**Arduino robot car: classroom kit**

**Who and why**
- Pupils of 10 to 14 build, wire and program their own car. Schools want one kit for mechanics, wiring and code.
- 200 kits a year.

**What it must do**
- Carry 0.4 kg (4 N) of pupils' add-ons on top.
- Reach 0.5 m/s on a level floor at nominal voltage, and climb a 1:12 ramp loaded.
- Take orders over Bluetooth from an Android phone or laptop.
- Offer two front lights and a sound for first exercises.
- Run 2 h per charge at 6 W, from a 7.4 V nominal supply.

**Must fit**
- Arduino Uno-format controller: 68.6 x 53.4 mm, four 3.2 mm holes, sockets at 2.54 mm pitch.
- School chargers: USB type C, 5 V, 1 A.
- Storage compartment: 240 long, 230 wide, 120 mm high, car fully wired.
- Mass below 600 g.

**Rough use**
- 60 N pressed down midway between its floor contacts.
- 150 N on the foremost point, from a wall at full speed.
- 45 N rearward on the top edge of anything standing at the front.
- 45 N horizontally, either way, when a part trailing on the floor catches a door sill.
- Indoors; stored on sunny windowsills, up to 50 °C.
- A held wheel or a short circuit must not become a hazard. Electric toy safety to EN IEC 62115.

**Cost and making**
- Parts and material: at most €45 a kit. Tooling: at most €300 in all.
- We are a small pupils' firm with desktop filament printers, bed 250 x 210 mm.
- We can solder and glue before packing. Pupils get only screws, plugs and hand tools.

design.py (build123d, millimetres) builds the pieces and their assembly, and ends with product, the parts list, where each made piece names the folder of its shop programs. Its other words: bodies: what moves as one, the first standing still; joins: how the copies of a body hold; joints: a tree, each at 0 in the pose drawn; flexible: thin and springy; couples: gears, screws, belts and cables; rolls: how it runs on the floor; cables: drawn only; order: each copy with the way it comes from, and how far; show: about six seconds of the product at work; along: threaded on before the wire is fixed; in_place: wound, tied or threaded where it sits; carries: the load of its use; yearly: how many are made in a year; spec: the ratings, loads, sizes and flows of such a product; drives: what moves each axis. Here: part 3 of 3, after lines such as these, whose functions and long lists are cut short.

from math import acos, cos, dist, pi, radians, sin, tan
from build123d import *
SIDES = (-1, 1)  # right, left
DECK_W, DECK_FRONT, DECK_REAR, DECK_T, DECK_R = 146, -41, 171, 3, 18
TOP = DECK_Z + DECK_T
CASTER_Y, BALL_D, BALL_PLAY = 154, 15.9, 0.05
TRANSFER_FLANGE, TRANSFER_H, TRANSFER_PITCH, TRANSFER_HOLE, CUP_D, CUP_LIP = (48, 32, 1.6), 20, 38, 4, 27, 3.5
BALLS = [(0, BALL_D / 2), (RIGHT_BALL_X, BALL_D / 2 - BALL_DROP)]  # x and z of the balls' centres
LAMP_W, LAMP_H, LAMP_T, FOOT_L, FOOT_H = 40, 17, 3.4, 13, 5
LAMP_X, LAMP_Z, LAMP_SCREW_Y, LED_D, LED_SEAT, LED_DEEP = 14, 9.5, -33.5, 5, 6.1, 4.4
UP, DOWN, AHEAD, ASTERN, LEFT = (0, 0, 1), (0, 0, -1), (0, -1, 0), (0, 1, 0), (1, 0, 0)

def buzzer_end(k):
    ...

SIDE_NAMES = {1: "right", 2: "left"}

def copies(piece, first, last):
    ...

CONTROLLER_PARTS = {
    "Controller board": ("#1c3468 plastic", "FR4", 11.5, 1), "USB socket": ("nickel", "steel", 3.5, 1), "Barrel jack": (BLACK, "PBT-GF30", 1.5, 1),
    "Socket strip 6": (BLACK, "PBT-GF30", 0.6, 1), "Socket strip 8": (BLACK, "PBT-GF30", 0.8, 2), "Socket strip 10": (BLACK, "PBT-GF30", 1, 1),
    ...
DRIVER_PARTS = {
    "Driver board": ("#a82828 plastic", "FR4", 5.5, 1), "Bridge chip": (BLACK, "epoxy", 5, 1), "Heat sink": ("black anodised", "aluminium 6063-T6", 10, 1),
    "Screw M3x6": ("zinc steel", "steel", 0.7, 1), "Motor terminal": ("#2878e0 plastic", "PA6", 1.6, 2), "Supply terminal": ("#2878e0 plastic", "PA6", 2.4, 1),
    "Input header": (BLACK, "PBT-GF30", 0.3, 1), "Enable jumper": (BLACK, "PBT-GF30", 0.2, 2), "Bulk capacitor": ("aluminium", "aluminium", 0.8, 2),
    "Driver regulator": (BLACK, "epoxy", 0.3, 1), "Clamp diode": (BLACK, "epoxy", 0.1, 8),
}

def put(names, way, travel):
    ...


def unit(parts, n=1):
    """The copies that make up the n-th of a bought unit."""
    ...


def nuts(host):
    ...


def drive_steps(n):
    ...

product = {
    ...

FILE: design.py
    "order": [
        {"put": ["Deck-1"]},
        put(nuts("Deck-1"), DOWN, 10),
        put("Radio-1", AHEAD, 40),
        *[put(plug, AHEAD, 10) for plug in copies("Socket plug", 5, 8)],
        put(unit(CONTROLLER_PARTS), UP, 20),
        put(unit(DRIVER_PARTS), UP, 20),
        put(copies("Screw M3x12", 7, 10), UP, 30),
        {"group": "lamps", "steps": [{"put": ["Lamp bracket-1"]}, put(copies("Lamp bolt", 1, 2), ASTERN, 12), put(copies("LED", 1, 2), AHEAD, 12)]},
        put("@lamps", UP, 20),
        put(copies("Lock nut", 13, 14), DOWN, 15),
        {"group": "caster", "steps": [
            {"put": ["Caster post-1"]}, put(nuts("Caster post-1"), DOWN, 25), put(["Caster housing-1", "Ball-1"], DOWN, 20), put(copies("Tapping screw", 1, 2), DOWN, 20)]},
        put("@caster", DOWN, 20),
        put(copies("Screw M3x12", 5, 6), UP, 15),
        *[step for n, side in SIDE_NAMES.items() for step in (drive_steps(n), put(f"@{side} drive", DOWN, 20))],
        put(copies("Screw M3x12", 1, 2) + copies("Screw M3x16", 1, 2), UP, 20),
        {"group": "supply", "steps": [
            {"put": ["Battery box-1"]}, put(nuts("Battery box-1"), DOWN, 20),
            put("Ball spacer-1", DOWN, 20), put(["Caster housing-2", "Ball-2"], DOWN, 20), put(copies("Tapping screw", 3, 4), DOWN, 20),
            put("Protection board-1", UP, 25), put(["Charger board-1", "Charging socket-1"], UP, 25),
            put(["Cell holder-1", *copies("Holder rivet", 1, 2), *copies("Holder spring", 1, 2)], UP, 25),
            put("Switch-1", ASTERN, 25), put(["Fuse-1", "Supply diode-1"], UP, 15), {"put": ["Supply tie-1"], "in_place": "tied"}, put(copies("Cell", 1, 2), UP, 25)]},
        put("@supply", DOWN, 45),
        put(copies("Screw M3x12", 3, 4), UP, 15),
        *[put(plug, UP, 12) for plug in copies("Pin plug", 1, 14) + copies("Socket plug", 1, 4)],
        {"group": "buzzer", "steps": [{"put": ["Buzzer-1"]}, put(copies("Socket plug", 9, 10), buzzer_end(0)[3], 10)]},
        put("@buzzer", UP, 15),
        *[put([f"Rim-{n}", f"Tyre-{n}"], (SIDES[n - 1], 0, 0), 15) for n in SIDE_NAMES],
    ],
    "show": [
        {"light": True, "seconds": 0.5},
        {"move": {"roll": 300}, "seconds": 2},
        {"move": {"roll": -100}, "seconds": 2.5},
        {"move": {"roll": 0}, "seconds": 1},
    ],
    "spec": {
        "grams": 555,
        "size": [205, 216, None], "volts": 7.4, "watts": 6, "run_hours": 2,
        "loads": [
            *[{"joint": f"{side} wheel", "newton_metres": 0.078} for side in SIDE_NAMES.values()],
            {"on": "Deck-1", "newtons": 60, "way": list(DOWN), "at": [0, CASTER_Y / 2, TOP]},  # a child leans on it
            {"on": "Lamp bracket-1", "newtons": 45, "way": list(ASTERN), "at": [0, DECK_FRONT, TOP + LAMP_H - 1]},  # a knock on its top edge
            {"on": "LED-1", "newtons": 150, "way": list(ASTERN), "at": [-LAMP_X, DECK_FRONT - 4, TOP + LAMP_Z]},  # into a wall at full speed
            *[{"on": f"Caster housing-{k}", "newtons": 45, "way": list(ASTERN), "at": [x, CASTER_Y - CUP_D / 2, z + 2]} for k, (x, z) in enumerate(BALLS, 1)],  # against a sill
        ],
    },
}
